Subject: Bench-top robotic hand for our air-muscle work

Hello,

Our research group studies thin air muscles. We need a five-digit robotic hand, about human size, that is worked by them. We would build ten a year for our own experiments and for partner labs. Cost matters moderately: this is a middle-priced instrument.

The muscles are given. They have 6 mm plug-in ends, are 7 mm across when filled and come in any length. At 0.3 MPa they pull 44 N at full length, falling evenly to nothing at 20% shortening.

Each digit is commanded separately. Fingers should measure 100 to 130 mm from knuckle to tip, and each fingertip should turn through at least 170° between open and closed. Opening or closing should take under a second. We need a mean knuckle torque of 100 N mm, and each digit should hold a 50 g share of a gripped object. A fingertip must bear 2 N sideways, and an open digit a backward knock of 10 N.

The hand stands on a bench indoors, or is screwed down with M4 screws from below. With its stand, valves and electronics it must stay within 200 mm wide, 180 mm deep and 350 mm high in any position, and under 1 kg, because we carry it between rooms. We film the muscles and joints from behind, so they must stay visible.

We supply filtered air at 0.3 MPa through a 4 mm tube, 12 V through a 5.5 x 2.1 mm plug (6 W at most), and serial commands through a 3.5 mm plug.

A stop button on the front must survive a 150 N slap, and pressing it must open the hand. Students will unplug the leads inside, and no swapped plug may bypass the stop.

Processes and suppliers are up to you.

Kind regards

The designer's answer:

**What the muscle allows**

A 50 mm muscle can shorten by 10 mm, but has no pull left at the end. I use 6 mm, which leaves 44 x (1 - 6/10) = 17.6 N with the finger closed. The other load cases are 2 N sideways and 10 N backward at a tip, a 150 N slap on the stop, and four finger muscles at full pull, 176 N together.

**Getting a whole curl out of 6 mm**

1. *One muscle closes each digit and a stretched silicone tube opens it.* Opposed muscles would need ten valves. In one row, at a pitch of 12.5 mm, these take 122.5 mm, more than the 102 mm floor plate. Vented, they would also leave the hand limp, while the stop has to open it.

2. *Rigid links bend the outer joints.* A cord along the finger would share 6 mm over 193° (3.37 rad), a mean pulley radius of 1.8 mm. That is inside the 2.5 mm radius of a pivot sleeve. Instead, a 30.5 mm coupler from the palm bends the middle joint as the knuckle turns, and a 24.5 mm tie bends the end joint. The knuckle moves from -15 to 42°, the middle joint from -19 to 94°. Segments of 44, 32 and 34 mm plus a 5.5 mm tip radius give 115.5 mm.

3. *The muscle pulls close to the knuckle.* Its 22 mm link has a lever of 7.7 mm open, shrinking to 2.8 mm closed. The little finger has the shortest muscle, 43 mm, and so the least work of the fingers: (44 + 13.3)/2 N x 6 mm / 0.995 rad = 173 N mm. The return tube takes at most 2.4 N x 10.3 mm = 25 N mm of that. The price is a weak fist.

**Keeping knocks away from the muscles**

4. *Stops sit in the middle joint.* A lug milled on the first segment runs in an arc pocket of the second, whose ends stop a finger both ways. A 10 N knock puts an estimated 285 N on the lug, about 25 MPa on the acetal over its 3 x 4 mm end.

5. *Each finger's knuckle has two flanged ball bearings, 7.4 mm apart.* Sideways, 2 N x 107 mm / 7.4 mm = 29 N on each. With the muscle's pull, the more heavily loaded one bears about 65 N, against 130 N static. The outer joints run on 5 mm steel sleeves, the couplers on brass bushes.

6. *First segments are aluminium, the outer two acetal.* Metal holds the pressed bearing and the root of the lug firmly. Further out every gram works against the return tube.

**A thumb that lies across the palm**

7. The thumb repeats the linkage with upright axes. Its muscle crosses in front of the palm to an arm on the wrist frame. The coupler is bowed, because a straight one would meet the palm's edge and the middle pivot's nut. The thumb closes on a pad that also covers its muscle.

**Standing up to 176 N and staying open to the camera**

8. The finger muscles stand in one row behind the palm, uncovered, at a pitch of 12.5 mm for their 12 mm sockets. They pull 14.25 mm behind the wrist frame's middle: 2508 N mm. Two 2 mm legs and two 4 mm posts, all 6.5 mm deep, have a section modulus of 84.5 mm³, so they bear 30 + 2 = 32 MPa and leave three windows. The 2.5 mm tongue in front of the palm plate is weaker: 176 x 16.25 / 51 = 56 MPa, against a yield of 276 MPa.

9. Each muscle plugs into a socket with an M6 stem. Turning the stem sets the muscle just taut with the digit open, and a nut locks it.

**A stand that takes a slap and a wrong plug**

10. The valves and board fill the stand. Floor plate and deck hold about 40 cm³ of metal: 0.11 kg in aluminium, 0.32 kg in steel. Steel would use up the mass limit.

11. The stop button faces up, so a slap presses on the feet. It stands at y = 40.5, with its front rim at 50.5, and the front feet touch the bench as far as y = 52.7, on two 34 mm toes of the floor plate. On 24 mm toes they would reach only 42.7, and a slap on the rim could tip a stand that isn't screwed down. One toe could bear the whole slap: 150 x 28 / 72 = 58 MPa. The button's 2.5 mm shelf bears 150 x 14.75 / 29.2 = 76 MPa, and 150 x 24.75 / 29.2 = 127 MPa from a slap on the rim, against a yield of about 193 MPa. The button cuts the valve rail, and the normally closed valves vent.

12. Valve, serial, stop and supply leads have plugs with 2, 3, 4 and 5 ways. Stop and supply use only their outer contacts, which no narrower plug can bridge. Swapped valve leads merely move the wrong digit.

13. A 0.2 mm orifice at each valve sets the pace.

**Making ten a year**

No piece justifies a mould or a die.

- Plates, segments and pull links: milled aluminium 6061 or acetal. Inside corners suit small end mills, and pivot bores are reamed.
- Brackets and flat links: laser-cut stainless 304. Brackets are 1.2 mm thick with one bend, links 1 mm with reamed eyes.
- Side covers and stop shelf: laser-cut and bent aluminium 5052.
- Pins, sleeves, spacers, bushes, posts, caps and sockets: turned.
- Thumb pad: laser-cut acetal.
- Valve board: FR4 circuit board.
- Bought: muscles with push-in cartridges and seals, silicone tube, bearings, plain bushes, clips, O-rings, air fittings, valve island, stop button, jacks, plugs, feet and screws.

**Putting it together**

1. Build each digit on its brackets, with the muscle's cap hanging from its link.
2. Screw the wrist frame to the deck, then palm and thumb arm to the frame.
3. Fit each tube anchor before its socket, which would block the spanner. Plug in the muscles.
4. Lower the fingers, slide the thumb in from its side, and screw their brackets through the palm.
5. Set and lock the muscles while the deck's underside is open. Add air fittings, return tubes and pads.
6. Fit valves, board and both panels to the floor plate, and plug in the leads.
7. Hold the hand 45 mm above the stand, plug in its air lines, which have loops for this, and lower it onto the panels' keys. The side covers go on last. Service runs in reverse.

**Check against the brief**

- Ten a year: met, without special tooling. Cost: not costed; all pieces must be priced for ten hands before release.
- Size in any position: met, about 174 x 147 x 302 mm.
- Mass under 1 kg: met. The pieces add up to about 790 g.
- Finger length: met, 115.5 mm. Fingertip turn: met, 193°.
- Under a second: to be tested. I estimate 0.3 s to fill a muscle and 0.6 s to vent it.
- Mean torque of 100 N mm: met, about 150 N mm in the weakest finger, and (44 + 17.7)/2 N x 5.38 mm / 0.782 rad = 212 N mm in the thumb, less its tube's share.
- 50 g share: met by the thumb, whose 1.4 N holds 71 g; missed by the fingers. Part closed, as drawn, a tip presses with about 0.55 N, and 0.55 N x 0.25 x 2 faces is 28 g. On its stop it presses with only about 0.25 N, which holds 13 g. The finger muscles must be longer, for which the height limit leaves 350 - 302 = 48 mm; length, levers and orifices have to be worked out together, as longer muscles vent more slowly.
- 2 N sideways: met at the finger knuckles; the thumb and the plain joints are to be tested.
- 10 N knock: met by calculation at the stop lug, with about 25 MPa, and no more in the thumb, against acetal's yield of about 65 MPa; to be tested. Standing free, the hand tips over: at the middle tip, 293 mm up, the knock makes 2930 N mm, and the hand's weight resists with less than 7.7 N x 84 mm = 650 N mm. Even 2 N sideways, 586 N mm, beats 7.7 x 49 = 380 N mm. Question to the buyer: may it always be screwed down?
- 150 N slap: met by calculation. Even one on the button's front rim falls 52.7 - 50.5 = 2.2 mm inside the reach of the feet.
- Power: met, 5 x 1 W + 12 V x 0.02 A = 5.2 W.
- Digits commanded separately: met, with one valve each.
- No plug bypasses the stop: met. Stop opens the hand: met by calculation when it is empty, as the tubes lift at least 1.5 times the moment of a finger's weight; missed when an object comes to rest on the tips, as about 5 g each is too much and a share is 50 g; to be tested with an object in the grip. This pushes a tip outward and, by friction, drags it down with about a quarter of that push. From closed to as drawn, the index tip moves 15 mm outward and 18 mm up, so the push wins, 15 to 0.25 x 18 = 4.5.
- View from behind: met for the fingers; missed for the thumb's muscle, which the palm and wrist frame hide. Question to the buyer: would a second camera, low in front, do for it?
- Bench screws, air, power and serial connections: met, with four M4 threads in the floor plate, a fitting for 4 mm tube, and 5.5 x 2.1 mm and 3.5 mm jacks.

One weak spot stays open. The thin return tubes lift little more than the fingers themselves, so about 5 g lying on top of a tip can keep a finger from opening, even when the stop is pressed. The tubes must pull harder, which costs grip, so they have to be sized together with the longer muscles. I accept two others. The valves only fill or vent, so a digit can't hold a position halfway. A push of some 140 N at the curled fingers (276 x 51 / 98) would bend the wrist frame's tongue.

The model that follows still has the short finger muscles and thin return tubes. They hold up its release, and so do the missing prices, and the questions on camera and bench screws until the buyer has answered them.

design.py (build123d, millimetres) builds the pieces and their assembly, and ends with product, the parts list, where each made piece names the folder of its shop programs. Its other words: bodies: what moves as one, the first standing still; joins: how the copies of a body hold; joints: a tree, each at 0 in the pose drawn; stops: copies that meet at the end of a range; loops: pins that close a linkage; springs: their two ends; cables: drawn only; order: each copy with the way it comes from, and how far; show: about six seconds of the product at work; yearly: how many are made in a year; spec: the ratings, loads, sizes and flows of such a product; drives: what moves each axis; tools: tool points with their payload. Part 1 of 3:

FILE: design.py
"""Five-finger linkage hand, closed by thin air muscles and opened by elastic tubes."""

import math
from collections import defaultdict, namedtuple

from build123d import *


# ---- Common sizes
M2, M25, M3, M4, M5, M6 = 2, 2.5, 3, 4, 5, 6
PITCH = {M2: 0.4, M25: 0.45, M3: 0.5, M4: 0.7, M5: 0.8, M6: 1}
CLEAR = {M2: 2.2, M25: 2.7, M3: 3.2}
BREAK = 0.3  # edge break and lead-in
INSIDE_R = 1.6  # inside corners, for a 3 mm end mill
SINK_D = 4.5  # 90 degree seat of an M2 countersunk head
PLATE = 4  # segments, links, palm and panels
STRIP = 1  # couplers
SHEET, BEND_R = 1.2, 1.2  # brackets
BEND_OUT = SHEET + BEND_R

# ---- Stand
FOOT_H, FOOT_D = 3, 10
STAND_H, FLARE = 64, 30  # height
DECK = FOOT_H + STAND_H
DECK_HALF, DECK_T, DECK_BACK, DECK_FRONT = 24.5, 6, -34.5, 20.5
DECK_EDGE, DECK_REBATE, DECK_REBATE_R, DECK_LIP = 3, 1.5, 3, 5
SLOT_Y, SLOT_L, SLOT_W = 11.5, 42, 5
PORT_PITCH, MUSCLE_Y, CORD_Y = 12.5, -11, -20.5
PORTS = [(k - 1.5) * PORT_PITCH for k in range(4)]
FLOOR_HALF, FLOOR_T = 51, 6
FLOOR_WINDOWS = [(0, 5, 56, 16, 4), (0, -19.5, 54, 16, 4)]  # under valves and board: middle, size, corner radius
DECK_SCREW_X, FLOOR_SCREW_X, PANEL_THREAD, PANEL_DRILLED = 12, 44, 5.5, 7
KEY_L, KEY_W, KEY_H = 18, 2.8, 2  # two keys on each panel seat it on the floor plate and carry the deck
NOTCH_W, NOTCH_IN, NOTCH_DEEP, NOTCH_R = KEY_L + 0.2, 4.5, 3, 2  # their seats in the ends of both plates
TOE_X, TOE_W, TOE_L, TOE_NOTCH = (-32, 32), 12, 34, (16, FLOOR_T + 0.3)  # the floor plate reaches through the front panel, under the curled fingers
FEET = [(x, DECK_BACK + 7) for x in (-45, 45)] + [(x, DECK_FRONT + TOE_L - TOE_W / 2) for x in TOE_X]
BENCH_HOLES = [(x, y) for x in (-36, 36) for y in (-12, 6)]  # M4, to screw the stand down
COVER_FOOT, COVER_L, COVER_PLAY = 10.5, 52.5, 0.2  # a side cover's upright foot and its slope; exhaust air leaves by the gap under the deck
COVER_SCREW_Y = (-21, 7)
GROMMET_HOLE, GROMMET_D, GROMMET_LIP = 5, 7.5, 1
# The stop button stands alone on the front and faces up, so that a slap bears on the feet. Its shelf yields at about 380 N on the button's middle, and at about 228 N on its front rim.
SHELF_Z, SHELF_T, SHELF_HALF, SHELF_OUT, SHELF_BACK, SHELF_SCREW = 31, 2.5, 14, 16, 15, (8, 11)
STOP_HOLE, LEAD_AT, LEAD_HOLE = 16.2, (-29, 24), 4.5
SUPPLY_AT, SERIAL_AT, JACK_HOLE = (PORTS[0], 42), (PORTS[-1], 42), 8.2  # both jacks are in the back panel, where their plugs leave the stop button free
INLET_HOLE = 11

# ---- Wrist frame and palm; heights above the deck
FRAME_T, FRAME_SUNK, FRAME_LEG, FRAME_SILL, FRAME_LINTEL, FRAME_TOP = 6.5, 1.5, 2, 2.5, 32, 50
FRAME_WINDOW_R, FRAME_CORNER, FRAME_PLAY = 3, 8, 0.2
FRAME_FOOT_X = (-15, 0, 15)
FRAME_POST_X, FRAME_POST_W = (-7.5, 7.5), 4  # two posts, each between two foot screws, take most of the muscles' bending off the slim legs
PALM_FOOT = 34.5
PALM_SCREWS = [(-18, 39), (18, 39)]
ARM_SCREWS = [(4, 46), (14, 46)]
PALM_WINDOW = (28, 11, 3)
PALM_LITTLE_SIDE = [(DECK_HALF, PALM_FOOT, 0), (31, 53, 10), (46, 85, 10), (50, 91, 5)]  # corners: x, height, radius
PALM_THUMB_SIDE = [(-35, 91.5, 10), (-38.5, 78, 3), (-58, 70, 2), (-60.5, 62, 2), (-59.5, 55.5, 2), (-31.5, 55.5, 3), (-DECK_HALF, PALM_FOOT, 0)]
PAD_HALF = [(29, 57, 3), (39.5, 82, 3), (36.5, 90.5, 3), (31, 94.5, 3)]
PAD_POSTS, POST_D, POST_L, PAD_SINK_D = [(-13, 82.5), (13, 82.5), (0, 67)], 5, 12, 5.6
THUMB_PAD, THUMB_PAD_T, THUMB_PAD_R = (-22, 42, 30, 65), 2, 4  # covers the thumb's muscle and takes the thumb's grip: two corners
THUMB_PAD_POSTS = [(-12, 61), (18, 61)]

# ---- Fingers. In a digit, x points to the palm side, y along it and z along its axes.
# A digit's knuckle, its lean in the palm's plane, and its knuckle angle as drawn. Each finger's plane runs through its muscle's socket.
Digit = namedtuple("Digit", "x y z fan flex")
KNUCKLE_Y = -14
FINGERS = {
    "index": Digit(-41, KNUCKLE_Y, 112.5, -14, 34.5),
    "middle": Digit(-12.5, KNUCKLE_Y, 123.5, -2, 36),
    "ring": Digit(14.5, KNUCKLE_Y, 118.5, 7, 33),
    "little": Digit(36.5, KNUCKLE_Y, 110, 15, 31.5),
}
DIGITS = [*FINGERS, "thumb"]
PRONG_SIDE = {"index": (25, -3), "middle": (24, -8), "ring": (21, -11), "little": (23, -12)}  # far edge and its foot
PRONG_TOP, VALLEY = 13, -3
# Lengths of the three segments; the pins of pull and return link on the first; the coupler from its pivot on the palm (ground) to the second
# segment's apex; the tie from the first segment's lug to the tip's heel; the second's guard screw, which the tip meets only with its tie off,
# and its bosses; the side to which the coupler's loop closes; the knuckle's angle open and closed; the heading of the stop lug about the middle pivot.
# That lug is milled in one with the first segment and runs in an arc pocket of the second, whose ends stop a finger both ways, so that no push on it reaches the muscle.
Linkage = namedtuple("Linkage", "first second third pull back ground apex coupler lug heel tie guard boss side opens closes stop")
FINGER = Linkage(first=44, second=32, third=34, pull=(7, -3), back=(-7.5, -7), ground=(23.5, 19), apex=(-6, -17.5),
                 coupler=30.5, lug=(4.5, 6.5), heel=(-1, -8.5), tie=24.5, guard=(3, 24.5), boss=2.5, side=1, opens=-15, closes=42, stop=-80)
ROOT_R, WAIST_R, HUB_R, LUG_R, PULL_LUG_R, END_R, TIP_R, TIP_HOLE = 10, 7, 9.3, 3.2, 3.5, 6.5, 5.5, 3
KNEE_Y, KNEE_HALF, KNEE_R, RAIL_W = 20, 9.4, 15, 3.3  # the blend at which both rails of a first segment turn inward
WINDOW_FOOT, WINDOW_HEAD, WINDOW_BOSS = (4.9, 5.9), (3, 37.8), (6, 5.1)
HUB_BOSS_R, END_BOSS_R = 9, 5.5
TIP_CURVE = [(4, 11, -4), (2.5, 26.2, -2), (0, FINGER.third, TIP_R), (-1, 18, 8), (-0.5, 0, 7)]
STRIP_W = 6
BRACKET_SCREW_U, BRACKET_SCREW_W, BRACKET_EDGE, BRACKET_SPAN, BRACKET_R = 17, (8, -7.5), 20.5, (-11.5, 12.5), 2.5
KNUCKLE_FLANGE = [(-4, 7.5, 6.5), (-4, -5, 4)]

# ---- Thumb: a digit laid flat, its axes upright. Its stop lug ends the opening, and it closes on the thumb pad.
THUMB_AT = Digit(-52, 18, 46.5, -90, 79)  # root pivot
THUMB = Linkage(first=26.5, second=22, third=26.5, pull=(7, 4.5), back=(0.5, -10), ground=(-25, 12), apex=(7, 0),
                coupler=48.5, lug=(4, 7), heel=(-3, -7.5), tie=15, guard=(-8, 12.5), boss=0, side=-1, opens=47, closes=91.8, stop=-40)
THUMB_OVERRUN = 5  # its pocket runs on so many degrees past closed
THUMB_ROOT_R, THUMB_WAIST_R, THUMB_HUB_R, THUMB_END_R, THUMB_GUARD_R, THUMB_PULL_R = 8, 8, 8.7, 7.5, 4.5, 4.5
THUMB_WINDOW = [(6, 9.5, INSIDE_R), (3.8, 20.3, INSIDE_R), (0, THUMB.first, -5.5), (-3.8, 20.3, INSIDE_R), (-4, 6, INSIDE_R), (0, 0, -5.5)]
THUMB_TIP_CURVE = [(0, 0, 5.5), (7.5, 16, -3), (1.5, 26, 7), (0, 18, 5.7)]
BOW_OUT, BOW_IN, BOW_W = (8, 18.5, 19), (-11.7, 43.5, 12.5), 5.5  # the bowed coupler's two curves: centre and mean radius
THUMB_SCREW_U, THUMB_SCREW_W, THUMB_BASE_R, THUMB_BEND = 15, (3.5, -12), 4, (-5, 7)
THUMB_LOBE, THUMB_SEAT_R = (-27.5, 3.5, 3), 5.5
ARM_T, ARM_Z, ARM_FROM, ARM_KNEE, ARM_WALL = 11, 43, 0, 28, 3.5
ARM_POST, ARM_POST_T, ARM_HEEL, ARM_END = 60, 5, 8, 30.5
ARM_LEVEL = THUMB_AT.z + PLATE / 2 - ARM_Z
THUMB_MUSCLE_Y, THUMB_CORD_Y = 24.5, 15.5

# ---- Pivots. All are greased; steel screws that end in metal without a lock nut take thread locker.
PLAY = 0.1
SLEEVE_D, SLEEVE_FLANGE_D, SLEEVE_FLANGE, SLEEVE_LEAD = 5, 8, 0.5, 0.1
BUSH_D, BUSH_FLANGE_D, BUSH_FLANGE = 3, 4.5, 0.8
RUN = 0.05  # running clearance, off the shaft
# Two flanged bearings F683ZZ (130 N static each) stand 7.4 apart in a finger's hub and 4.9 in the thumb's. 2 N sideways on a fingertip loads each with 29 N.
BEARING_D, BEARING_W, BEARING_FLANGE_D, BEARING_FLANGE, BEARING_RING = 7, 3, 8.1, 0.8, 4.3
BEARING_SEAT, SLIDING_SEAT = BEARING_D - 0.01, BEARING_D + 0.01  # N7 for the near bearing, which locates the link; H7 for the far one
BEARING_FLOAT, KNUCKLE_HUB_D = 0.2, 10  # the far flange stands clear of the hub, so that the nut's force never passes the balls
SHIM_D, SHIM_T, SPACER_D, SPACER_NOSE = 4, 0.2, 6.6, 0.3
# A knock of 10 N backward on an open tip puts 285 N on a finger's stop lug (thumb 170): 25 MPa on the end of its pocket.
STOP_R, STOP_W, STOP_ARC, STOP_ENGAGED, STOP_ROOM = 6, 3, 25, 2.7, 0.2  # the lug: radius, width, degrees, least reach into its pocket; room round it
WASHER = {M2: (2.2, 5, 0.3), M3: (3.2, 7, 0.5)}
LINK_L, LINK_W, LINK_MOUTH = 22, 5.5, 0.5
PIN_D, PIN_TIGHT, PIN_IN, PIN_COLLAR_D, PIN_COLLAR, PIN_HEAD = 3, 0.02, 3.8, 5, 1.5, 0.7  # the pressed ends have a straight knurl, drawn plain
PIN_DOME = 0.4  # the rounded end outside an O-ring
RING_GROOVE, RING_BORE, RING_CORD = 2, 1.8, 2  # the O-ring that keeps a link is stretched by a ninth
RING_NIP = 1.5  # a pull pin's groove is narrower, so that its O-ring presses the link against the collar
# A pull link and its two pressed pins are one stiff crank. One pin turns in the muscle's cap and the other in a bush in the first segment;
# both lie in the muscle's plane, so that neither is cocked. The bush bears 3.7 MPa at the muscle's peak.
PULL_BUSH_D, PULL_BUSH_TIGHT = 4.5, 0.03  # ISO 3547 wrapped bush, lined with PTFE
CLIP_GROOVE, CLIP_D, CLIP_T, CLIP_MOUTH, CLIP_LAND = 1.9, 4.5, 0.5, 1.6, 1  # DIN 6799 clip behind the bush
JOURNAL_END = PIN_COLLAR + PLATE + PLAY
CLIP_END = JOURNAL_END + CLIP_T + RUN

# ---- Muscles and return tubes
CAP_D, CAP_FACE, CAP_SHOULDER, CAP_LUG_R, CAP_FLATS, CAP_BLEND = 12, 15, 5, 4, 4, 2
RIM_R = 0.6  # the rounded rims of caps, sockets and release rings
# A push-in cartridge for 6 mm tube: M10 x 0.75, with 12.5 of insertion from its release ring. Under it an O-ring is squeezed by a sixth between stem and gland.
CARTRIDGE_D, CARTRIDGE_PITCH, CARTRIDGE_L, CARTRIDGE_THREAD, CARTRIDGE_NOSE_D, SEAT_THREAD = 10, 0.75, 6.2, 4, 9, 5
SEAL, GLAND_D, GLAND_DEEP, GLAND_LEAD, SEAT_LEAD = (5.8, 1.5), 8.5, 1.9, 0.1, 0.2
COLLAR_H, COLLAR_AF, RELEASE_D, RELEASE_T, RELEASE_GAP = 1, 9, 11.5, 1.5, 0.5
RELEASE_SLEEVE_D, RELEASE_LIP_D, RELEASE_LIP = 6.8, 7.4, 0.5  # the ring's sleeve is caught in the collar by its lip
STEM_D, STEM_IN, STEM_LEAD, STEM_OUT, TERMINAL_CONE, TERMINAL_D, TERMINAL_L = 6, 9.5, 0.5, 4.5, 3.5, 11, 14  # 6 mm push-in tube
GUIDE_D = STEM_D + RUN  # the stem's nose stands in this bore, so that the cartridge and the bore take its side load and the O-ring none
BRAID_D, BRAID_BEND = 7, 25  # as filled
WEAVE_COLUMNS, WEAVE_PITCH, WEAVE_SLANT, WEAVE_W, WEAVE_DEEP = 12, 1.5, 40, 0.3, 0.1  # the braid's herringbone, drawn as grooves
# A terminal is a bell in which the braid swells. It flares by 15.5 degrees, more than any muscle leans, so that the braid lies on a wide curve and never meets the rim.
# Only past the bell's throat does the braid narrow, to be bound inside the stem.
BELL_THROAT, BELL_R, BRAID_IN, BRAID_NECK, BOUND_D, BOUND_L = 7.6, 28, 7.5, 2, 4.2, 4  # depth
BRAID_WALL, BLADDER_WALL, AIR_D = 0.35, 0.7, 2
# The outer muscles lean 15 degrees and bend their sockets' stems with up to 350 N mm, which is 39 MPa in the thread: a socket is one piece of aluminium, painted white.
SOCKET_D, SOCKET_L, SOCKET_ROOT_R = 12, 11, 0.8  # metal
LONG_STEM, SHORT_STEM, STEM_CHAMFER = 28, 21.5, 0.7
PLAIN_NECK = {LONG_STEM: 8.5, SHORT_STEM: 2.3}  # the stem's thread begins so far under the socket
SOCKET_LIFT = {"index": 3.5, "middle": 11, "ring": 10, "little": 6.5, "thumb": 3.5}  # each can be set 1.2 or more either way
# A socket is turned and held by two flats on its tail, and locked by a small nut; the muscle's stem swivels in its cartridge meanwhile, and the air fitting goes in afterwards.
# Every second nut sits lower, on a spacer, which leaves 4.5 for a spanner's jaws.
TAIL_AF, TAIL_L = 5, 4
SETTING_NUT_AF, SETTING_NUT_H, NUT_SPACER, LOWER_NUTS = 8, 3, (6.2, 8, 3), ("index", "ring")
MUSCLE_V = 4.5  # the muscle's line, from the knuckle toward the palm
BLOCK_D, BLOCK_T, BLOCK_TOP, BLOCK_FOOT, BLOCK_CONE, BLOCK_TIP_D = 7.5, 5, 4, 6, 2.8, 3.4
BARB_TAPPED, BLOCK_DRILLED = 3.6, 5.5
BARB_AF, BARB_HEX, BARB_L, BARB_THREAD = 5, 2.2, 4, 2.8
BARB_D, BARB_RIDGE, BARB_BORE = 1.2, 1.5, 0.7  # for 2 mm tube; it widens an air line by a quarter
SWIVEL_D, SWIVEL_H, SWIVEL_HEX = 5.5, 3.5, 1.5  # the thumb's elbow turns on its hollow screw
TUBE_D, TUBE_BORE = 2, 1
ANCHOR_NECK_D, ANCHOR_NECK, ANCHOR_THREAD, RELIEF_D, RELIEF = 4.5, 3, 5, 2.3, 1
# With the hand open, each return tube is stretched by this share. It then lifts a finger with 1.5 times the moment of its weight or more, at every angle.
RETURN_STRAIN = {"index": 0.36, "middle": 0.37, "ring": 0.36, "little": 0.34, "thumb": 0.2}
# A muscle's pull falls evenly from its peak at full length to nothing at 20% shortening. Each drive is rated with the pull that is left when its digit is closed, and its work with the mean pull.
# Net of return tube, weight and friction, a fingertip pushes with 1.4 N open, 0.55 N as drawn and 0.25 N or more closed; the thumb's with 1.4 N or more.
MUSCLE_N, MUSCLE_SHORTENS, MUSCLE_BAR, MUSCLE_SPEED = 44, 0.2, 3, 25  # peak pull, free shortening, working pressure, mm a second
DIGIT_KG, KNUCKLE_NMM, TIP_N = 0.05, 100, 2  # each digit's share of a gripped load; its knuckle's torque as a mean over the travel; what its linkage must bear
SLAP_N = 150  # on the stop button
SHOW_MARGIN = 0.5  # degrees short of each end
THUMB_TUBE = [(78, 17.5, 34), (75, 6, 31.5), (68.5, -10, 28), (61.5, -24, 20.5), (57.5, -31, 5), (53, -34, -10.5), (48, -37.5, -24),
              (47.5, -45, -30.5), (46, -53.5, -32), (39, -58, -31.5), (32.5, -53.5, -31)]  # from the deck
ELBOW_TURN, LINE_D = 70, 2  # the air lines, polyurethane 2 x 1.2
# Each finger's line makes a loop over the valves, so that it is plugged in, or pulled, with the hand held 45 above the stand: sideways, y, z
LINE_LOOP = [(1, -8.5, 38), (2.5, -2, 35.5), (3.5, 5.5, 37.5), (4, 10, 44), (3.5, 9, 51), (2, 3, 54.5), (0.7, -3, 50.5), (0, -4, 42)]

# ---- Valves and board
FLOOR = FOOT_H + FLOOR_T
MANIFOLD_X, MANIFOLD_Y, MANIFOLD_H = (-32, 43), (-8, 19), 10
VALVE_X, OUTLET_Y, VALVE_Y, VALVE = [*PORTS, PORTS[-1] + PORT_PITCH], -4, 10, (10, 18, 15)
THROTTLE_AF, THROTTLE_HEX, THROTTLE_L, ORIFICE = 5.5, 3, 10, 0.2  # through the orifice a muscle fills in 0.3 s and vents in 0.6 s
GROMMET_AT = (VALVE_X[-1], 36)  # in the back panel, behind the thumb's valve
MANIFOLD_SCREWS = [(MANIFOLD_X[0] + 3.5, -4), (MANIFOLD_X[1] - 3.5, 14)]
INLET_X, EXHAUST_Y, PORT_THREAD = 17, 6, 3.5
INLET_D, INLET_L, SUPPLY_TUBE = 9.5, 14, 4  # 4 mm push-in tube, M5 port
STOP_D, STOP_THREAD, STOP_BODY, STOP_HEAD = 16, 10, 22, (20, 10)  # 16 mm panel hole
JACK_D, JACK_THREAD, JACK_BODY = 8, 8, 13  # 5.5 x 2.1 barrel plug; 3.5 mm serial plug
BOARD_AT, BOARD, BOARD_HOLE_X, BOARD_LIFT = (0, -21.5), (76, 24, 1.6), 34.5, 4
HEADER_Y, HEADER_PITCH, HEADER_H, PLUG_IN, PLUG_H, WIRE_D = 8, 2, 5.75, 4.6, 2, 1.2  # JST PH
VALVE_HEADERS = [x - PORT_PITCH / 2 for x in VALVE_X]
SUPPLY_HEADER, STOP_HEADER, SERIAL_HEADER = -27, -0.5, VALVE_HEADERS[-1]
# Each kind of lead has a plug of its own width. Supply and stop button use only the outer contacts, which no narrower plug can bridge.
VALVE_WAYS, SERIAL_WAYS, STOP_WAYS, SUPPLY_WAYS = 2, 3, 4, 5
JACK_LEAD = [(0.3, -19.5, 37.5), (0.7, -24.5, 32.7), (1, -28.8, 29.5)]  # from a jack round to its header: share of the way across, y, z
STOP_LEAD = [(-18, 39.5, 15), (-27, 35, 21), *[(LEAD_AT[0], y, LEAD_AT[1]) for y in (28, 22.5, 16, 0)], (-28.5, -14, 26), (-20, -21.5, 28), (-8, -24, 31), (-2, -28.5, 28.5)]

BASE = (Align.CENTER, Align.CENTER, Align.MIN)
TOP = (Align.CENTER, Align.CENTER, Align.MAX)


# ---- Sketch helpers
def belt(circles):
    """The outline that runs anticlockwise round circles (x, y, r); r < 0 is a hollow, r = 0 a corner."""
    runs = []
    for (xa, ya, ra), (xb, yb, rb) in zip(circles, [*circles[1:], circles[0]]):
        out = math.atan2(yb - ya, xb - xa) - math.acos((ra - rb) / math.hypot(xb - xa, yb - ya))
        runs.append(((xa + ra * math.cos(out), ya + ra * math.sin(out)), (xb + rb * math.cos(out), yb + rb * math.sin(out))))
    with BuildSketch(mode=Mode.PRIVATE) as sketch:
        with BuildLine():
            for (a, b), (c, _), (_, _, r) in zip(runs, [*runs[1:], runs[0]], [*circles[1:], circles[0]]):
                Line(a, b)
                if r:
                    TangentArc(b, c, tangent=Vector(b) - Vector(a))
        make_face()
    return sketch.sketch


def corners(points):
    """The circles that round off an anticlockwise polygon's corners (x, y, r)."""
    circles = []
    for before, (x, y, r), after in zip([points[-1], *points], points, [*points[1:], points[0]]):
        a, b = ((Vector(p[:2]) - Vector(x, y)).normalized() for p in (before, after))
        centre = Vector(x, y) + (a + b) * (r / abs(a.cross(b).Z))
        circles.append((centre.X, centre.Y, math.copysign(r, b.cross(a).Z)))
    return circles


def notches(sketch):
    """The vertices at which a sketch's outline has a corner."""
    edges = sketch.edges()
    ways = lambda v: [e.tangent_at(k) for e in edges for k in (0, 1) if (e.position_at(k) - Vector(v)).length < 1e-5]
    return [v for v in sketch.vertices() if ways(v)[0].cross(ways(v)[1]).length > 0.01]


def rim(part, z):
    """All edges of the flat faces at height z."""
    return part.edges().filter_by(lambda e: abs(e.bounding_box().min.Z - z) < 1e-5 and abs(e.bounding_box().max.Z - z) < 1e-5)


def half_section(profile):
    """A turned piece's half section from its (radius, z) corners. A third figure is the radius of an arc to that corner, negative if it runs clockwise."""
    with BuildSketch(Plane.XZ, mode=Mode.PRIVATE) as sketch:
        with BuildLine():
            for start, (r, z, *arc) in zip([profile[-1], *profile], profile):
                RadiusArc(tuple(start[:2]), (r, z), -arc[0]) if arc else Line(tuple(start[:2]), (r, z))
        make_face()
    return sketch.sketch


def turned(profile):
    with BuildPart(mode=Mode.PRIVATE) as piece:
        revolve(half_section(profile), Axis.Z)
    return piece.part


def arc_slot(centre, start, end, width):
    """A stop's outline about a pivot, between two headings."""
    with BuildSketch(mode=Mode.PRIVATE) as sketch:
        SlotArc(Edge.make_circle(STOP_R, Plane(centre), 90 - end, 90 - start), width)
    return sketch.sketch


def tapped_hole(d, thread, drilled):
    """A blind tapped hole from z = 0 downward, with the drill's point."""
    core = (d - PITCH[d]) / 2
    return turned([(0, 0), (d / 2, 0), (d / 2, -thread), (core, -thread), (core, -drilled), (0, -drilled - core * math.tan(math.radians(20)))])


def bores(places, d):
    """Through holes along z in the piece that is being built."""
    return [Pos(*p) * Cylinder(d / 2, 100, mode=Mode.PRIVATE) for p in places]


# ---- Linkage
def turn(point, flex):
    """A point of a segment that is flexed toward the palm by so many degrees."""
    return Vector(point).rotate(Axis.Z, -flex)


def heading(way):
    return math.degrees(math.atan2(way.X, way.Y))


def meet(a, ra, b, rb, side=1):
    """Where a lever of length ra about a and a link of length rb about b close their loop."""
    span = b - a
    return a + turn(span.normalized() * ra, side * math.degrees(math.acos((span.length ** 2 + ra ** 2 - rb ** 2) / (2 * span.length * ra))))


def posed(g, flex):
    """Each pivot's place, and the headings of the second and third segment, at a knuckle angle."""
    p = turn((0, g.first), flex)
    apex = meet(p, Vector(g.apex).length, Vector(g.ground), g.coupler, g.side)
    second = heading(apex - p) - heading(Vector(g.apex))
    d, lug = p + turn((0, g.second), second), p + turn(g.lug, flex)
    heel = meet(d, Vector(g.heel).length, lug, g.tie)
    third = heading(heel - d) - heading(Vector(g.heel))
    return dict(p=p, apex=apex, d=d, lug=lug, heel=heel, second=second % 360, third=third % 360, guard=p + turn(g.guard, second),
                pull=turn(g.pull, flex), back=turn(g.back, flex), ground=Vector(g.ground))


def bend(g, flex):
    """The middle joint's angle."""
    return (posed(g, flex)["second"] - flex + 180) % 360 - 180


def cap_pin(g, flex):
    """The muscle cap's pin, which runs along the muscle's line."""
    pull = turn(g.pull, flex)
    return Vector(MUSCLE_V, pull.Y - math.sqrt(LINK_L ** 2 - (MUSCLE_V - pull.X) ** 2))


def far_side(g):
    """Height of the second segment's far face, and of the bracket flanges beside it."""
    return 2 * PLATE + SLEEVE_FLANGE + g.boss


def hub_top(g):
    return far_side(g) - SHEET - SHIM_T - BEARING_FLANGE - BEARING_FLOAT


def stop_top(g):
    """Height of the stop lug's top."""
    return max(hub_top(g), PLATE + SLEEVE_FLANGE + STOP_ENGAGED)


def digit_plane(f):
    return Plane((f.x, f.y, DECK + f.z), x_dir=(0, 1, 0), z_dir=Vector(1, 0, 0).rotate(Axis.Y, f.fan))


def on_palm(f, u, w):
    """A point of a digit's prong, on the palm plate."""
    spot = digit_plane(f).from_local_coords((0, w, u))
    return spot.X, spot.Z - DECK


# ---- Segments
def first_segment(g, outline, window):
    """A windowed first segment: a hub with two bearing seats at the root, the pull bush's seat, the return pin's hole, the middle pivot with the stop lug, and the tie's screw."""
    lug = (g.lug[0], g.first + g.lug[1])
    with BuildPart() as segment:
        extrude(outline, PLATE)
        chamfer(rim(segment, PLATE), BREAK)
        extrude(window, PLATE, mode=Mode.SUBTRACT)
        Cylinder(KNUCKLE_HUB_D / 2, hub_top(g), align=BASE)
        extrude(arc_slot((0, g.first), g.stop - STOP_ARC / 2, g.stop + STOP_ARC / 2, STOP_W), stop_top(g), dir=(0, 0, 1))
        add(bores([(0, 0)], BEARING_SEAT) + bores([g.pull], PULL_BUSH_D) + bores([g.back], PIN_D) + bores([(0, g.first)], CLEAR[M3]), mode=Mode.SUBTRACT)
        with Locations((0, 0, hub_top(g))):
            Cylinder(SLIDING_SEAT / 2, BEARING_W, align=TOP, mode=Mode.SUBTRACT)
        for z in {0, hub_top(g), stop_top(g)}:
            chamfer(rim(segment, z), BREAK)
        with Locations((*lug, PLATE)):
            CounterSinkHole(CLEAR[M2] / 2, SINK_D / 2, counter_sink_angle=90)
    return segment.part


def make_proximal_link():
    g, knee = FINGER, KNEE_HALF - KNEE_R
    with BuildSketch() as outline:
        add(belt([(0, 0, ROOT_R), (knee, KNEE_Y, KNEE_R), (0, g.first, WAIST_R), (-knee, KNEE_Y, KNEE_R)]))
        with Locations((0, g.first)):
            Circle(HUB_R)
        with Locations(g.back, (g.lug[0], g.first + g.lug[1])):
            Circle(LUG_R)
        with Locations(g.pull):
            Circle(PULL_LUG_R)
        fillet(notches(outline), INSIDE_R)
    rail = [(*WINDOW_FOOT, INSIDE_R), (knee, KNEE_Y, KNEE_R - RAIL_W), (*WINDOW_HEAD, INSIDE_R)]
    window = belt([*rail, (0, g.first, -WINDOW_BOSS[1]), *[(-x, y, r) for x, y, r in reversed(rail)], (0, 0, -WINDOW_BOSS[0])])
    return first_segment(g, outline.sketch, window)


def make_thumb_proximal_link():
    g = THUMB
    with BuildSketch() as outline:
        add(belt([(*g.back, LUG_R), (*g.pull, THUMB_PULL_R), (0, g.first, THUMB_WAIST_R), (0, 0, THUMB_ROOT_R)]))  # lever
        with Locations((g.lug[0], g.first + g.lug[1])):
            Circle(LUG_R)
        fillet(notches(outline), INSIDE_R)
    return first_segment(g, outline.sketch, belt(THUMB_WINDOW))


def pocket_depth(g):
    return stop_top(g) - PLATE - SLEEVE_FLANGE + PLAY + STOP_ROOM


def stop_pocket(g, overrun=0):
    """The outline of the second segment's pocket, whose ends meet the stop lug open and closed."""
    reach = STOP_ARC / 2 - math.degrees(STOP_ROOM / STOP_R)
    return arc_slot((0, 0), g.stop - bend(g, g.closes + overrun) - reach, g.stop - bend(g, g.opens) + reach, STOP_W + 2 * STOP_ROOM)


def make_middle_segment():
    """z = 0 is the plate's near face; the bosses hang below it."""
    g = FINGER
    with BuildPart() as segment:
        extrude(belt([(*g.apex, LUG_R), (0, 0, HUB_R), (0, g.second, END_R), (0, 0, HUB_R)]), PLATE)
        for y, r in ((0, HUB_BOSS_R), (g.second, END_BOSS_R)):
            with Locations((0, y)):
                Cylinder(r, g.boss, align=TOP)
        add(bores([(0, 0), (0, g.second)], SLEEVE_D), mode=Mode.SUBTRACT)
        chamfer(rim(segment, -g.boss) + rim(segment, PLATE), BREAK)
        with Locations(Pos(*g.guard, PLATE), Pos(*g.apex, 0) * Rot(180, 0, 0)):
            CounterSinkHole(CLEAR[M2] / 2, SINK_D / 2, counter_sink_angle=90)
        extrude(Pos(0, 0, -g.boss) * stop_pocket(g), pocket_depth(g), dir=(0, 0, 1), mode=Mode.SUBTRACT)
    return segment.part


def make_thumb_middle_segment():
    g = THUMB
    with BuildPart() as segment:
        with BuildSketch() as outline:
            add(belt([(*g.apex, LUG_R), (0, g.second, THUMB_END_R), (*g.guard, THUMB_GUARD_R)]))
            add(belt([(0, 0, THUMB_HUB_R), (0, g.second, THUMB_END_R - 1)]))
            fillet(notches(outline), INSIDE_R)
        extrude(amount=PLATE)
        add(bores([(0, 0), (0, g.second)], SLEEVE_D), mode=Mode.SUBTRACT)
        chamfer(rim(segment, 0) + rim(segment, PLATE), BREAK)
        with Locations(Pos(*g.guard, PLATE), Pos(*g.apex, 0) * Rot(180, 0, 0)):
            CounterSinkHole(CLEAR[M2] / 2, SINK_D / 2, counter_sink_angle=90)
        extrude(stop_pocket(g, THUMB_OVERRUN), pocket_depth(g), dir=(0, 0, 1), mode=Mode.SUBTRACT)
    return segment.part


def third_segment(g, outline):
    with BuildPart() as segment:
        extrude(outline, PLATE)
        add(bores([(0, 0)], CLEAR[M3]) + bores([(0, g.third)], TIP_HOLE), mode=Mode.SUBTRACT)
        chamfer(rim(segment, 0) + rim(segment, PLATE), BREAK)
        with Locations((*g.heel, PLATE)):
            CounterSinkHole(CLEAR[M2] / 2, SINK_D / 2, counter_sink_angle=90)
    return segment.part


def make_fingertip():
    return third_segment(FINGER, belt([(*FINGER.heel, LUG_R), (0, 0, END_R), *TIP_CURVE]))


def make_thumb_tip():
    return third_segment(THUMB, belt([(*THUMB.heel, LUG_R), *THUMB_TIP_CURVE]))


# ---- Couplers and links, each from its first eye along +y
def strip_link(length, outline=None):
    with BuildPart() as link:
        extrude(outline or belt([(0, 0, STRIP_W / 2), (0, length, STRIP_W / 2)]), STRIP)
        add(bores([(0, 0), (0, length)], BUSH_D), mode=Mode.SUBTRACT)
    return link.part


def make_coupler():
    return strip_link(FINGER.coupler)


def make_tip_tie():
    return strip_link(FINGER.tie)


def make_thumb_tie():
    return strip_link(THUMB.tie)


def make_bowed_coupler():
    """Bowed to pass the end of the palm's thumb arm and the middle pivot's nut."""
    half, (xa, ya, ra), (xb, yb, rb) = BOW_W / 2, BOW_OUT, BOW_IN
    return strip_link(THUMB.coupler, belt([(0, 0, half), (xa, ya, half - ra), (xb, yb, rb + half), (0, THUMB.coupler, half), (xb, yb, half - rb), (xa, ya, ra + half)]))


def make_pull_link():
    with BuildPart() as link:
        extrude(belt([(0, 0, LINK_W / 2), (0, LINK_L, LINK_W / 2)]), PLATE)
        chamfer(rim(link, 0) + rim(link, PLATE), BREAK)
        for z, flip in ((0, 180), (PLATE, 0)):
            with Locations(*[Pos(0, y, z) * Rot(flip, 0, 0) for y in (0, LINK_L)]):
                CounterSinkHole(PIN_D / 2, PIN_D / 2 + (LINK_MOUTH if flip else BREAK), counter_sink_angle=90)
    return link.part


def make_cord_block():
    """Round, with a coned top and two flats. It hangs on its pin, along x through the origin; the barb screws into its foot."""
    r = BLOCK_D / 2
    with BuildPart() as block:
        revolve(half_section([(0, -BLOCK_FOOT), (r - BREAK, -BLOCK_FOOT), (r, BREAK - BLOCK_FOOT), (r, BLOCK_TOP - BLOCK_CONE), (BLOCK_TIP_D / 2, BLOCK_TOP), (0, BLOCK_TOP)]), Axis.Z)
        Box(BLOCK_T, 2 * BLOCK_D, 3 * BLOCK_FOOT, mode=Mode.INTERSECT)
        Cylinder(PIN_D / 2, BLOCK_D, rotation=(0, 90, 0), mode=Mode.SUBTRACT)
        with Locations(Pos(0, 0, -BLOCK_FOOT) * Rot(180, 0, 0)):
            add(tapped_hole(M3, BARB_TAPPED, BLOCK_DRILLED), mode=Mode.SUBTRACT)
    return block.part


# ---- Brackets, in their digit's coordinates
Bracket = namedtuple("Bracket", "face way top span base screws flange eye eye_d t", defaults=[SHEET])
"""face: x of the palm face that it lies on; way: the side to which its flange stands; top: z of the flange's far face; span: the bend's
ends along y; base: its outline (y, z, r) beyond the bend; flange: likewise (distance from the face, y, r); t: its thickness, and its bend's inner radius."""


def finger_bracket(face, way, flange, eye, eye_d):
    low, high = BRACKET_SPAN
    base = [(high - BRACKET_R, BRACKET_EDGE - BRACKET_R, BRACKET_R), (low + BRACKET_R, BRACKET_EDGE - BRACKET_R, BRACKET_R)]
    return Bracket(face, way, far_side(FINGER), BRACKET_SPAN, base, [(w, BRACKET_SCREW_U) for w in BRACKET_SCREW_W], flange, eye, eye_d)


def thumb_bracket(face, way, flange, eye, eye_d):
    (outer, inner), u, r = THUMB_SCREW_W, THUMB_SCREW_U, THUMB_BASE_R
    base = [(THUMB_BEND[1] - r, u, r), (inner, u, r), (THUMB_BEND[0] - 0.6, u - r - 0.6, -0.6)]
    return Bracket(face, way, far_side(THUMB), THUMB_BEND, base, [(outer, u), (inner, u)], flange, eye, eye_d)


REACH = -KNUCKLE_Y
KNUCKLE_BRACKET = finger_bracket(REACH, -1, corners([(BEND_OUT, BRACKET_SPAN[0], 0), *[(REACH - v, w, r) for v, w, r in KNUCKLE_FLANGE[::-1]], (BEND_OUT, BRACKET_SPAN[1], 0)])[1:-1], (REACH, 0), CLEAR[M3])
EYE = (FINGER.ground[0] - REACH - PLATE, FINGER.ground[1])
COUPLER_BRACKET = finger_bracket(REACH + PLATE, 1, [(EYE[0] + 0.5, BRACKET_SPAN[0] + BRACKET_R, BRACKET_R), (*EYE, STRIP_W / 2)], EYE, CLEAR[M2])
THUMB_EYE = (-THUMB_AT.y - THUMB.ground[0], THUMB.ground[1])
THUMB_BRACKET = thumb_bracket(-THUMB_AT.y, -1, [(-THUMB_AT.y - THUMB_LOBE[0], *THUMB_LOBE[1:]), (11.5, THUMB_BEND[1] + 1.3, -1), (*THUMB_EYE, LUG_R)], THUMB_EYE, CLEAR[M2])
THUMB_SEAT = (THUMB_AT.y - PLATE, 0)
THUMB_ROOT_BRACKET = thumb_bracket(PLATE - THUMB_AT.y, 1, [(*THUMB_SEAT, THUMB_SEAT_R)], THUMB_SEAT, CLEAR[M3])
STOP_SHELF = Bracket(DECK_FRONT + PLATE, 1, 0, (-SHELF_HALF, SHELF_HALF), [(side * (SHELF_HALF - BRACKET_R), SHELF_BACK - BRACKET_R, BRACKET_R) for side in (1, -1)],
                     [(side * SHELF_SCREW[0], SHELF_SCREW[1]) for side in (-1, 1)], [(SHELF_OUT, 0, SHELF_HALF)], (SHELF_OUT, 0), STOP_HOLE, SHELF_T)


def bracket_leaves(b):
    """The flange's and the base's outline with their holes, each starting at the bend."""
    (low, high), start = b.span, b.top + b.t
    with BuildSketch(mode=Mode.PRIVATE) as flange:
        add(belt([(2 * b.t, low, 0), *b.flange, (2 * b.t, high, 0)]))
        with Locations(b.eye):
            Circle(b.eye_d / 2, mode=Mode.SUBTRACT)
    with BuildSketch(mode=Mode.PRIVATE) as base:
        add(belt([(high, start, 0), *b.base, (low, start, 0)]))
        with Locations(*b.screws):
            Circle(CLEAR[M3] / 2, mode=Mode.SUBTRACT)
    return flange.sketch, base.sketch


def bracket(b):
    flange, base = bracket_leaves(b)
    with BuildPart() as piece:
        extrude(Pos(0, 0, b.top) * flange, b.t, dir=(0, 0, -1))
        extrude(Plane.YZ * base, b.t, dir=(1, 0, 0))
        with BuildSketch(Plane.XZ.offset(-b.span[1])):
            with Locations((2 * b.t, b.top + b.t)):
                Circle(2 * b.t)
                Circle(b.t, mode=Mode.SUBTRACT)
                Rectangle(2 * b.t, 2 * b.t, align=Align.MAX, mode=Mode.INTERSECT)
        extrude(amount=b.span[1] - b.span[0])
        if b.way < 0:
            mirror(about=Plane.YZ, mode=Mode.REPLACE)
    return piece.part


def make_knuckle_bracket():
    return bracket(KNUCKLE_BRACKET)


def make_coupler_bracket():
    return bracket(COUPLER_BRACKET)


def make_thumb_bracket():
    return bracket(THUMB_BRACKET)


def make_thumb_root_bracket():
    return bracket(THUMB_ROOT_BRACKET)


def make_stop_shelf():
    return bracket(STOP_SHELF)


# ---- Turned pieces
def flanged(bore, d, flange_d, flange, length):
    """A pivot sleeve that its screw clamps; the link or segment runs on it."""
    r, lead = (d - RUN) / 2, SLEEVE_LEAD
    return turned([(bore / 2, 0), (flange_d / 2, 0), (flange_d / 2, flange), (r, flange), (r, flange + length - lead), (r - lead, flange + length), (bore / 2, flange + length)])


JOINT_SLEEVE = (M3 + PLAY, SLEEVE_D, SLEEVE_FLANGE_D, SLEEVE_FLANGE, FINGER.boss + PLATE + PLAY)
THUMB_SLEEVE = (M3 + PLAY, SLEEVE_D, SLEEVE_FLANGE_D, SLEEVE_FLANGE, PLATE + PLAY)
LINK_BUSH = (M2 + PLAY / 2, BUSH_D, BUSH_FLANGE_D, BUSH_FLANGE, STRIP + PLAY)


def make_joint_sleeve():
    return flanged(*JOINT_SLEEVE)


def make_thumb_sleeve():
    return flanged(*THUMB_SLEEVE)


def make_link_bush():
    return flanged(*LINK_BUSH)


def spacer_length(g):
    return hub_top(g) + BEARING_FLOAT - 2 * (BEARING_W - BEARING_FLANGE)


def spacer(g):
    """Between the two bearings. Its noses touch only their inner rings, and the hub's bore keeps it in line for the screw."""
    length, bore, nose, r = spacer_length(g), (M3 + PLAY) / 2, BEARING_RING / 2, SPACER_D / 2
    return turned([(bore, 0), (nose, 0), (nose, SPACER_NOSE), (r, SPACER_NOSE), (r, length - SPACER_NOSE), (nose, length - SPACER_NOSE), (nose, length), (bore, length)])


def make_knuckle_spacer():
    return spacer(FINGER)


def make_thumb_spacer():
    return spacer(THUMB)


def ring_end(groove, width=RING_CORD):
    """The half section of a pin's end, from the O-ring's groove at that height to its rounded tip."""
    run, end = (PIN_D - RUN) / 2, groove + RING_CORD + PIN_HEAD
    return [(RING_GROOVE / 2, groove), (RING_GROOVE / 2, groove + width), (run, groove + width), (run, end - PIN_DOME), (run - PIN_DOME, end, PIN_DOME), (0, end)]


def make_link_pin():
    """Pressed in below z = 0; above its collar a link runs, kept by an O-ring in the groove."""
    tight, run, lead = (PIN_D + PIN_TIGHT) / 2, (PIN_D - RUN) / 2, BREAK
    return turned([(0, -PIN_IN), (tight - lead / 2, -PIN_IN), (tight, lead - PIN_IN), (tight, 0), (PIN_COLLAR_D / 2, 0), (PIN_COLLAR_D / 2, PIN_COLLAR), (run, PIN_COLLAR),
                   (run, JOURNAL_END), *ring_end(JOURNAL_END)])


def make_pull_pin():
    """Pressed through the pull link below z = 0, where an O-ring guards it against working loose; above its collar it turns in the pull bush, kept by a clip."""
    tight, run, lead = (PIN_D + PIN_TIGHT) / 2, (PIN_D - RUN) / 2, BREAK
    end, outer = CLIP_END + CLIP_LAND, [(r, -z, *[-radius for radius in arc]) for r, z, *arc in ring_end(PLATE, RING_NIP)]
    return turned([(0, end), (run - lead, end), (run, end - lead), (run, CLIP_END), (CLIP_GROOVE / 2, CLIP_END), (CLIP_GROOVE / 2, JOURNAL_END), (run, JOURNAL_END), (run, PIN_COLLAR),
                   (PIN_COLLAR_D / 2, PIN_COLLAR), (PIN_COLLAR_D / 2, 0), (tight, 0), (tight, lead - PLATE), (run, -PLATE), *outer])


def make_block_pin():
    """Pressed into the return link below z = 0, and into the cord block above its collar."""
    tight, lead, end = (PIN_D + PIN_TIGHT) / 2, BREAK, PIN_COLLAR + PIN_IN
    return turned([(0, -PIN_IN), (tight - lead / 2, -PIN_IN), (tight, lead - PIN_IN), (tight, 0), (PIN_COLLAR_D / 2, 0), (PIN_COLLAR_D / 2, PIN_COLLAR), (tight, PIN_COLLAR),
                   (tight, end - lead), (tight - lead / 2, end), (0, end)])


def seat_bores():
    """The half section of a cartridge's seat below its thread: the O-ring's gland with its lead-in, then the guide for the stem's nose."""
    gland, guide, floor = GLAND_D / 2, GUIDE_D / 2, -CARTRIDGE_L - GLAND_DEEP
    return [(gland + GLAND_LEAD, -CARTRIDGE_L), (gland, -CARTRIDGE_L - GLAND_LEAD), (gland, floor), (guide, floor), (guide, -STEM_IN)]


def cartridge_seat():
    """A tapped seat from z = 0 downward."""
    r, core = CARTRIDGE_D / 2, (CARTRIDGE_D - CARTRIDGE_PITCH) / 2
    return turned([(0, 0), (r + SEAT_LEAD, 0), (r, -SEAT_LEAD), (r, -SEAT_THREAD), (core, -SEAT_THREAD), (core, -CARTRIDGE_L), *seat_bores(), (0, -STEM_IN)])

def make_muscle_cap():
    """The pin runs along x through the origin; the push-in cartridge is screwed in from below. Its wall bears 2 MPa."""
    r = CAP_D / 2
    with BuildPart() as cap:
        revolve(half_section([(0, -CAP_FACE), (r - RIM_R, -CAP_FACE), (r, RIM_R - CAP_FACE, RIM_R), (r, -CAP_SHOULDER), (CAP_LUG_R, 0), (0, CAP_LUG_R, CAP_LUG_R)]), Axis.Z)
        with Locations(Pos(0, 0, -CAP_FACE) * Rot(180, 0, 0)):
            add(cartridge_seat(), mode=Mode.SUBTRACT)
        with BuildSketch(Plane.XZ):
            with Locations(*[(side * (PLATE / 2 + CAP_D / 2), CAP_D / 2 - CAP_FLATS) for side in (-1, 1)]):
                RectangleRounded(CAP_D, CAP_D, CAP_BLEND)
        extrude(amount=CAP_D, both=True, mode=Mode.SUBTRACT)
        Cylinder(PIN_D / 2, CAP_D, rotation=(0, 90, 0), mode=Mode.SUBTRACT)
    return cap.part


def socket(stem):
    """Holds the muscle's lower cartridge; screwed in or out, its M6 stem sets the muscle just taut with the digit on its open stop. Air enters by a fitting in its tail."""
    r, neck, bore, root = SOCKET_D / 2, M6 / 2, (M3 - PITCH[M3]) / 2, SOCKET_ROOT_R
    with BuildPart() as piece:
        revolve(half_section([(bore, BARB_TAPPED - stem), (M3 / 2, BARB_TAPPED - stem), (M3 / 2, -stem), (neck - STEM_CHAMFER, -stem), (neck, STEM_CHAMFER - stem), (neck, -root), (neck + root, 0, -root),
                              (r - 2 * RIM_R, 0), (r, 2 * RIM_R, 2 * RIM_R), (r, SOCKET_L - RIM_R), (r - RIM_R, SOCKET_L, RIM_R), (bore, SOCKET_L)]), Axis.Z)
        with Locations((0, 0, SOCKET_L)):
            add(cartridge_seat(), mode=Mode.SUBTRACT)
        with Locations(*[(side * (TAIL_AF + M6) / 2, 0, -stem) for side in (-1, 1)]):
            Box(M6, M6, TAIL_L, align=BASE, mode=Mode.SUBTRACT)
    return piece.part


def make_long_socket():
    return socket(LONG_STEM)


def make_short_socket():
    return socket(SHORT_STEM)


def barb(z):
    """The half section of a barb for 2 mm tube, from its root at z to its tip."""
    r, ridge = BARB_D / 2, BARB_RIDGE / 2
    return [(r, z), (r, z + BARB_L / 2), (ridge, z + BARB_L / 2), (r - 0.1, z + BARB_L)]


def hexagon(across, height, z=0):
    with BuildPart(mode=Mode.PRIVATE) as prism:
        with BuildSketch(Plane.XY.offset(z)):
            RegularPolygon(across / 2, 6, major_radius=False)
        extrude(amount=height)
    return prism.part


def make_cord_anchor():
    top = ANCHOR_NECK + BARB_HEX
    with BuildPart() as anchor:
        revolve(half_section([(0, -ANCHOR_THREAD), (M3 / 2 - BREAK, -ANCHOR_THREAD), (M3 / 2, BREAK - ANCHOR_THREAD), (M3 / 2, -RELIEF), (RELIEF_D / 2, -RELIEF),
                              (RELIEF_D / 2, 0), (ANCHOR_NECK_D / 2, 0), (ANCHOR_NECK_D / 2, top), *barb(top), (0, top + BARB_L)]), Axis.Z)
        add(hexagon(BARB_AF, BARB_HEX, ANCHOR_NECK))
    return anchor.part


def make_pad_post():
    r = POST_D / 2
    return turned([(M25 / 2, 0), (r - BREAK, 0), (r, BREAK), (r, POST_L - BREAK), (r - BREAK, POST_L), (M25 / 2, POST_L)])


# ---- Palm, wrist and stand. Upright plates are drawn flat: x across, y up from the deck, z toward the back of the hand.
def bracket_holes():
    fingers = [on_palm(f, BRACKET_SCREW_U, w) for f in FINGERS.values() for w in BRACKET_SCREW_W]
    return fingers + [on_palm(THUMB_AT, THUMB_SCREW_U, w) for w in THUMB_SCREW_W]


def make_palm_plate():
    near, prongs = far_side(FINGER) - SHEET, []
    for name, f in reversed(FINGERS.items()):
        edge, foot = PRONG_SIDE[name]
        prongs += [(*on_palm(f, edge, foot), 2), (*on_palm(f, edge, PRONG_TOP), 3), (*on_palm(f, near, PRONG_TOP), 1), (*on_palm(f, near, VALLEY), 2)]
    width, height, r = PALM_WINDOW
    with BuildPart() as palm:
        with BuildSketch():
            add(belt(corners(PALM_LITTLE_SIDE + prongs + PALM_THUMB_SIDE)))
            with Locations((0, FRAME_TOP + height / 2)):
                RectangleRounded(width, height, r, mode=Mode.SUBTRACT)
        extrude(amount=PLATE)
        chamfer(rim(palm, 0) + rim(palm, PLATE), BREAK)
        add(bores(bracket_holes(), CLEAR[M3]) + bores(PAD_POSTS, CLEAR[M25]) + bores(PALM_SCREWS + ARM_SCREWS, M3), mode=Mode.SUBTRACT)
    return palm.part


def make_palm_pad():
    with BuildPart() as pad:
        extrude(belt(corners(PAD_HALF + [(-x, y, r) for x, y, r in reversed(PAD_HALF)])), PLATE)
        chamfer(rim(pad, 0) + rim(pad, PLATE), BREAK)
        with Locations(*[Pos(x, y, 0) * Rot(180, 0, 0) for x, y in PAD_POSTS]):
            CounterSinkHole(CLEAR[M25] / 2, PAD_SINK_D / 2, counter_sink_angle=90)
        add(bores(THUMB_PAD_POSTS, CLEAR[M25]), mode=Mode.SUBTRACT)
    return pad.part


def make_thumb_pad():
    x0, y0, x1, y1 = THUMB_PAD
    with BuildPart() as pad:
        with BuildSketch():
            with Locations((x0, y0)):
                RectangleRounded(x1 - x0, y1 - y0, THUMB_PAD_R, align=Align.MIN)
            with Locations(*THUMB_PAD_POSTS):
                Circle(CLEAR[M25] / 2, mode=Mode.SUBTRACT)
        extrude(amount=THUMB_PAD_T)
    return pad.part


def make_wrist_frame():
    jambs = [FRAME_LEG - DECK_HALF, *[x + side * FRAME_POST_W / 2 for x in FRAME_POST_X for side in (-1, 1)], DECK_HALF - FRAME_LEG]
    with BuildPart() as frame:
        with BuildSketch() as outline:
            with Locations((0, -FRAME_SUNK)):
                Rectangle(2 * DECK_HALF, FRAME_SUNK + FRAME_TOP, align=(Align.CENTER, Align.MIN))
            chamfer(outline.vertices().group_by(Axis.Y)[-1], FRAME_CORNER)
            for left, right in zip(jambs[::2], jambs[1::2]):
                with Locations((left, FRAME_SILL)):
                    RectangleRounded(right - left, FRAME_LINTEL - FRAME_SILL, FRAME_WINDOW_R, align=Align.MIN, mode=Mode.SUBTRACT)
        extrude(amount=FRAME_T)
        with Locations((0, PALM_FOOT, FRAME_T)):
            Box(3 * DECK_HALF, FRAME_TOP, PLATE, align=(Align.CENTER, Align.MIN, Align.MAX), mode=Mode.SUBTRACT)
        add(bores(PALM_SCREWS + ARM_SCREWS, CLEAR[M3]), mode=Mode.SUBTRACT)
        with Locations(*[(x, 0, FRAME_T / 2) for x in FRAME_FOOT_X]):
            Cylinder(M3 / 2, 4 * FRAME_SILL, rotation=(90, 0, 0), mode=Mode.SUBTRACT)
    return frame.part


def make_thumb_anchor_arm():
    # Reaches across the palm side to hold the thumb's muscle and return tube
    wall, post = FRAME_T + ARM_WALL, ARM_POST + ARM_POST_T
    with BuildPart() as arm:
        extrude(belt(corners([(ARM_FROM, FRAME_T, 1), (ARM_KNEE, FRAME_T, 10), (post, ARM_HEEL, 5), (post, ARM_END, 1), (ARM_POST, ARM_END, 1),
                              (ARM_POST, wall + 1, INSIDE_R + 0.5), (ARM_KNEE, wall + 1, 10), (ARM_KNEE - 6, wall, 10), (ARM_FROM, wall, 1)])), ARM_T)
        chamfer(rim(arm, 0) + rim(arm, ARM_T), BREAK)
        with Locations(*[(x, FRAME_T, z - ARM_Z) for x, z in ARM_SCREWS]):
            Cylinder(CLEAR[M3] / 2, 3 * ARM_WALL, rotation=(90, 0, 0), mode=Mode.SUBTRACT)
        for y, d in ((THUMB_MUSCLE_Y, M6), (THUMB_CORD_Y, M3)):
            with Locations((ARM_POST + ARM_POST_T / 2, y, ARM_LEVEL)):
                Cylinder(d / 2, ARM_POST_T + 1, rotation=(0, 90, 0), mode=Mode.SUBTRACT)
    return arm.part


def end_holes(x, z):
    """Tapped holes for the panels in the two ends of a level plate."""
    return [Pos(side * x, y, z) * Rot(tilt, 0, 0) * tapped_hole(M3, PANEL_THREAD, PANEL_DRILLED) for side in (-1, 1) for y, tilt in ((DECK_BACK, 90), (DECK_FRONT, -90))]


def key_notches():
    """The outlines of the seats for the panels' keys, in the two ends of a level plate."""
    with BuildSketch(mode=Mode.PRIVATE) as seats:
        with Locations((0, DECK_BACK), (0, DECK_FRONT)):
            RectangleRounded(NOTCH_W, 2 * NOTCH_IN, NOTCH_R)
    return seats.sketch


def make_deck():
    """z = 0 is its top."""
    middle, length = (DECK_BACK + DECK_FRONT) / 2, DECK_FRONT - DECK_BACK
    with BuildPart() as deck:
        with Locations((0, middle)):
            Box(2 * DECK_HALF, length, DECK_T, align=TOP)
        with BuildSketch(Plane.XY.offset(-DECK_T)):
            with Locations(*[(side * (DECK_HALF - DECK_REBATE + DECK_REBATE_R), middle) for side in (-1, 1)]):
                SlotOverall(length - 2 * DECK_LIP, 2 * DECK_REBATE_R, rotation=90)
        extrude(amount=DECK_T - DECK_EDGE, mode=Mode.SUBTRACT)
        extrude(Pos(0, 0, -DECK_T) * key_notches(), NOTCH_DEEP, mode=Mode.SUBTRACT)
        with Locations((0, FRAME_T / 2)):
            Box(3 * DECK_HALF, FRAME_T + FRAME_PLAY, FRAME_SUNK, align=TOP, mode=Mode.SUBTRACT)
        with BuildSketch():
            with Locations((0, SLOT_Y)):
                SlotOverall(SLOT_L, SLOT_W)
        extrude(amount=-DECK_T, mode=Mode.SUBTRACT)
        add(bores([(x, MUSCLE_Y) for x in PORTS], M6) + bores([(x, CORD_Y) for x in PORTS], M3), mode=Mode.SUBTRACT)
        add(bores([(x, FRAME_T / 2) for x in FRAME_FOOT_X], CLEAR[M3]) + end_holes(DECK_SCREW_X, -DECK_T / 2), mode=Mode.SUBTRACT)
    return deck.part


def board_holes():
    return [(BOARD_AT[0] + side * BOARD_HOLE_X, BOARD_AT[1]) for side in (-1, 1)]


def make_floor_plate():
    # z = 0 is its top
    half, end = TOE_W / 2, DECK_FRONT + TOE_L
    toes = [corner for x in reversed(TOE_X) for corner in ((x + half, DECK_FRONT, INSIDE_R), (x + half, end, half - 1), (x - half, end, half - 1), (x - half, DECK_FRONT, INSIDE_R))]
    with BuildPart() as floor:
        extrude(belt(corners([(-FLOOR_HALF, DECK_BACK, 0), (FLOOR_HALF, DECK_BACK, 0), (FLOOR_HALF, DECK_FRONT, 0), *toes, (-FLOOR_HALF, DECK_FRONT, 0)])), FLOOR_T, dir=(0, 0, -1))
        with BuildSketch():
            for x, y, width, length, r in FLOOR_WINDOWS:
                with Locations((x, y)):
                    RectangleRounded(width, length, r)
        extrude(amount=-FLOOR_T, mode=Mode.SUBTRACT)
        chamfer(rim(floor, 0) + rim(floor, -FLOOR_T), BREAK)
        extrude(key_notches(), -NOTCH_DEEP, mode=Mode.SUBTRACT)
        add(bores(BENCH_HOLES, M4) + bores(MANIFOLD_SCREWS + board_holes(), M3) + end_holes(FLOOR_SCREW_X, -FLOOR_T / 2), mode=Mode.SUBTRACT)
        with Locations(*[Pos(side * FLOOR_HALF, y, -FLOOR_T / 2) * Rot(0, side * 90, 0) for side in (-1, 1) for y in COVER_SCREW_Y]):
            add(tapped_hole(M3, PANEL_THREAD, PANEL_DRILLED), mode=Mode.SUBTRACT)
    return floor.part


def panel_screws():
    return [(side * x, y) for side in (-1, 1) for x, y in ((DECK_SCREW_X, -DECK_T / 2), (FLOOR_SCREW_X, FLOOR_T / 2 - STAND_H))]


def shelf_screws():
    return [(x, SHELF_Z + z - DECK) for x, z in STOP_SHELF.screws]


def front_holes():
    """The stop button's lead, the air inlet and the shelf's screws: place and diameter."""
    inlet = (INLET_X, FLOOR + MANIFOLD_H / 2)
    holes = [((x, z - DECK), d) for (x, z), d in ((LEAD_AT, LEAD_HOLE), (inlet, INLET_HOLE))]
    return holes + [(place, CLEAR[M3]) for place in shelf_screws()]


def panel(holes, toes):
    """A trapezoid wall of the stand; its two keys stand on its top face."""
    foot, half, high = DECK_HALF + STAND_H * math.tan(math.radians(FLARE)), TOE_NOTCH[0] / 2, TOE_NOTCH[1] - STAND_H
    arches = [corner for x in toes for corner in ((x - half, -STAND_H, 0), (x - half, high, INSIDE_R), (x + half, high, INSIDE_R), (x + half, -STAND_H, 0))]
    with BuildPart() as wall:
        extrude(belt(corners([(foot, -STAND_H, 2), (DECK_HALF, 0, 0), (-DECK_HALF, 0, 0), (-foot, -STAND_H, 2), *arches])), PLATE)
        chamfer(rim(wall, 0) + rim(wall, PLATE), BREAK)
        with BuildSketch(Plane.XY.offset(PLATE)):
            with Locations((0, NOTCH_DEEP - DECK_T - KEY_W / 2), (0, FLOOR - DECK - NOTCH_DEEP + KEY_W / 2)):
                SlotOverall(KEY_L, KEY_W)
        extrude(amount=KEY_H)
        add(bores(panel_screws(), CLEAR[M3]), mode=Mode.SUBTRACT)
        for place, d in holes:
            add(bores([place], d), mode=Mode.SUBTRACT)
    return wall.part


def make_back_panel():
    return panel([((-x, z - DECK), d) for (x, z), d in ((GROMMET_AT, GROMMET_HOLE), (SUPPLY_AT, JACK_HOLE), (SERIAL_AT, JACK_HOLE))], [])


def make_front_panel():
    return panel(front_holes(), TOE_X)


COVER_W = DECK_FRONT - DECK_BACK - 2 * COVER_PLAY
COVER_HOLES = [(FLOOR_T / 2, y - (DECK_BACK + DECK_FRONT) / 2) for y in COVER_SCREW_Y]


def make_side_cover():
    # Its foot lies on z = 0, outside down, from its lower edge along x; the slope bends up from it
    with BuildPart() as cover:
        with BuildSketch(Plane.XZ):
            with BuildLine():
                foot = Line((0, 0), (COVER_FOOT, 0))
                knee = JernArc(foot @ 1, foot % 1, BEND_OUT, FLARE)
                slope = PolarLine(knee @ 1, COVER_L, FLARE)
                top = PolarLine(slope @ 1, SHEET, FLARE + 90)
                inside = PolarLine(top @ 1, COVER_L, FLARE + 180)
                TangentArc(inside @ 1, (COVER_FOOT, SHEET), tangent=inside % 1)
                Polyline((COVER_FOOT, SHEET), (0, SHEET), (0, 0))
            make_face()
        extrude(amount=COVER_W / 2, both=True)
        with Locations(*COVER_HOLES):
            Cylinder(CLEAR[M3] / 2, 3 * SHEET, mode=Mode.SUBTRACT)
    return cover.part
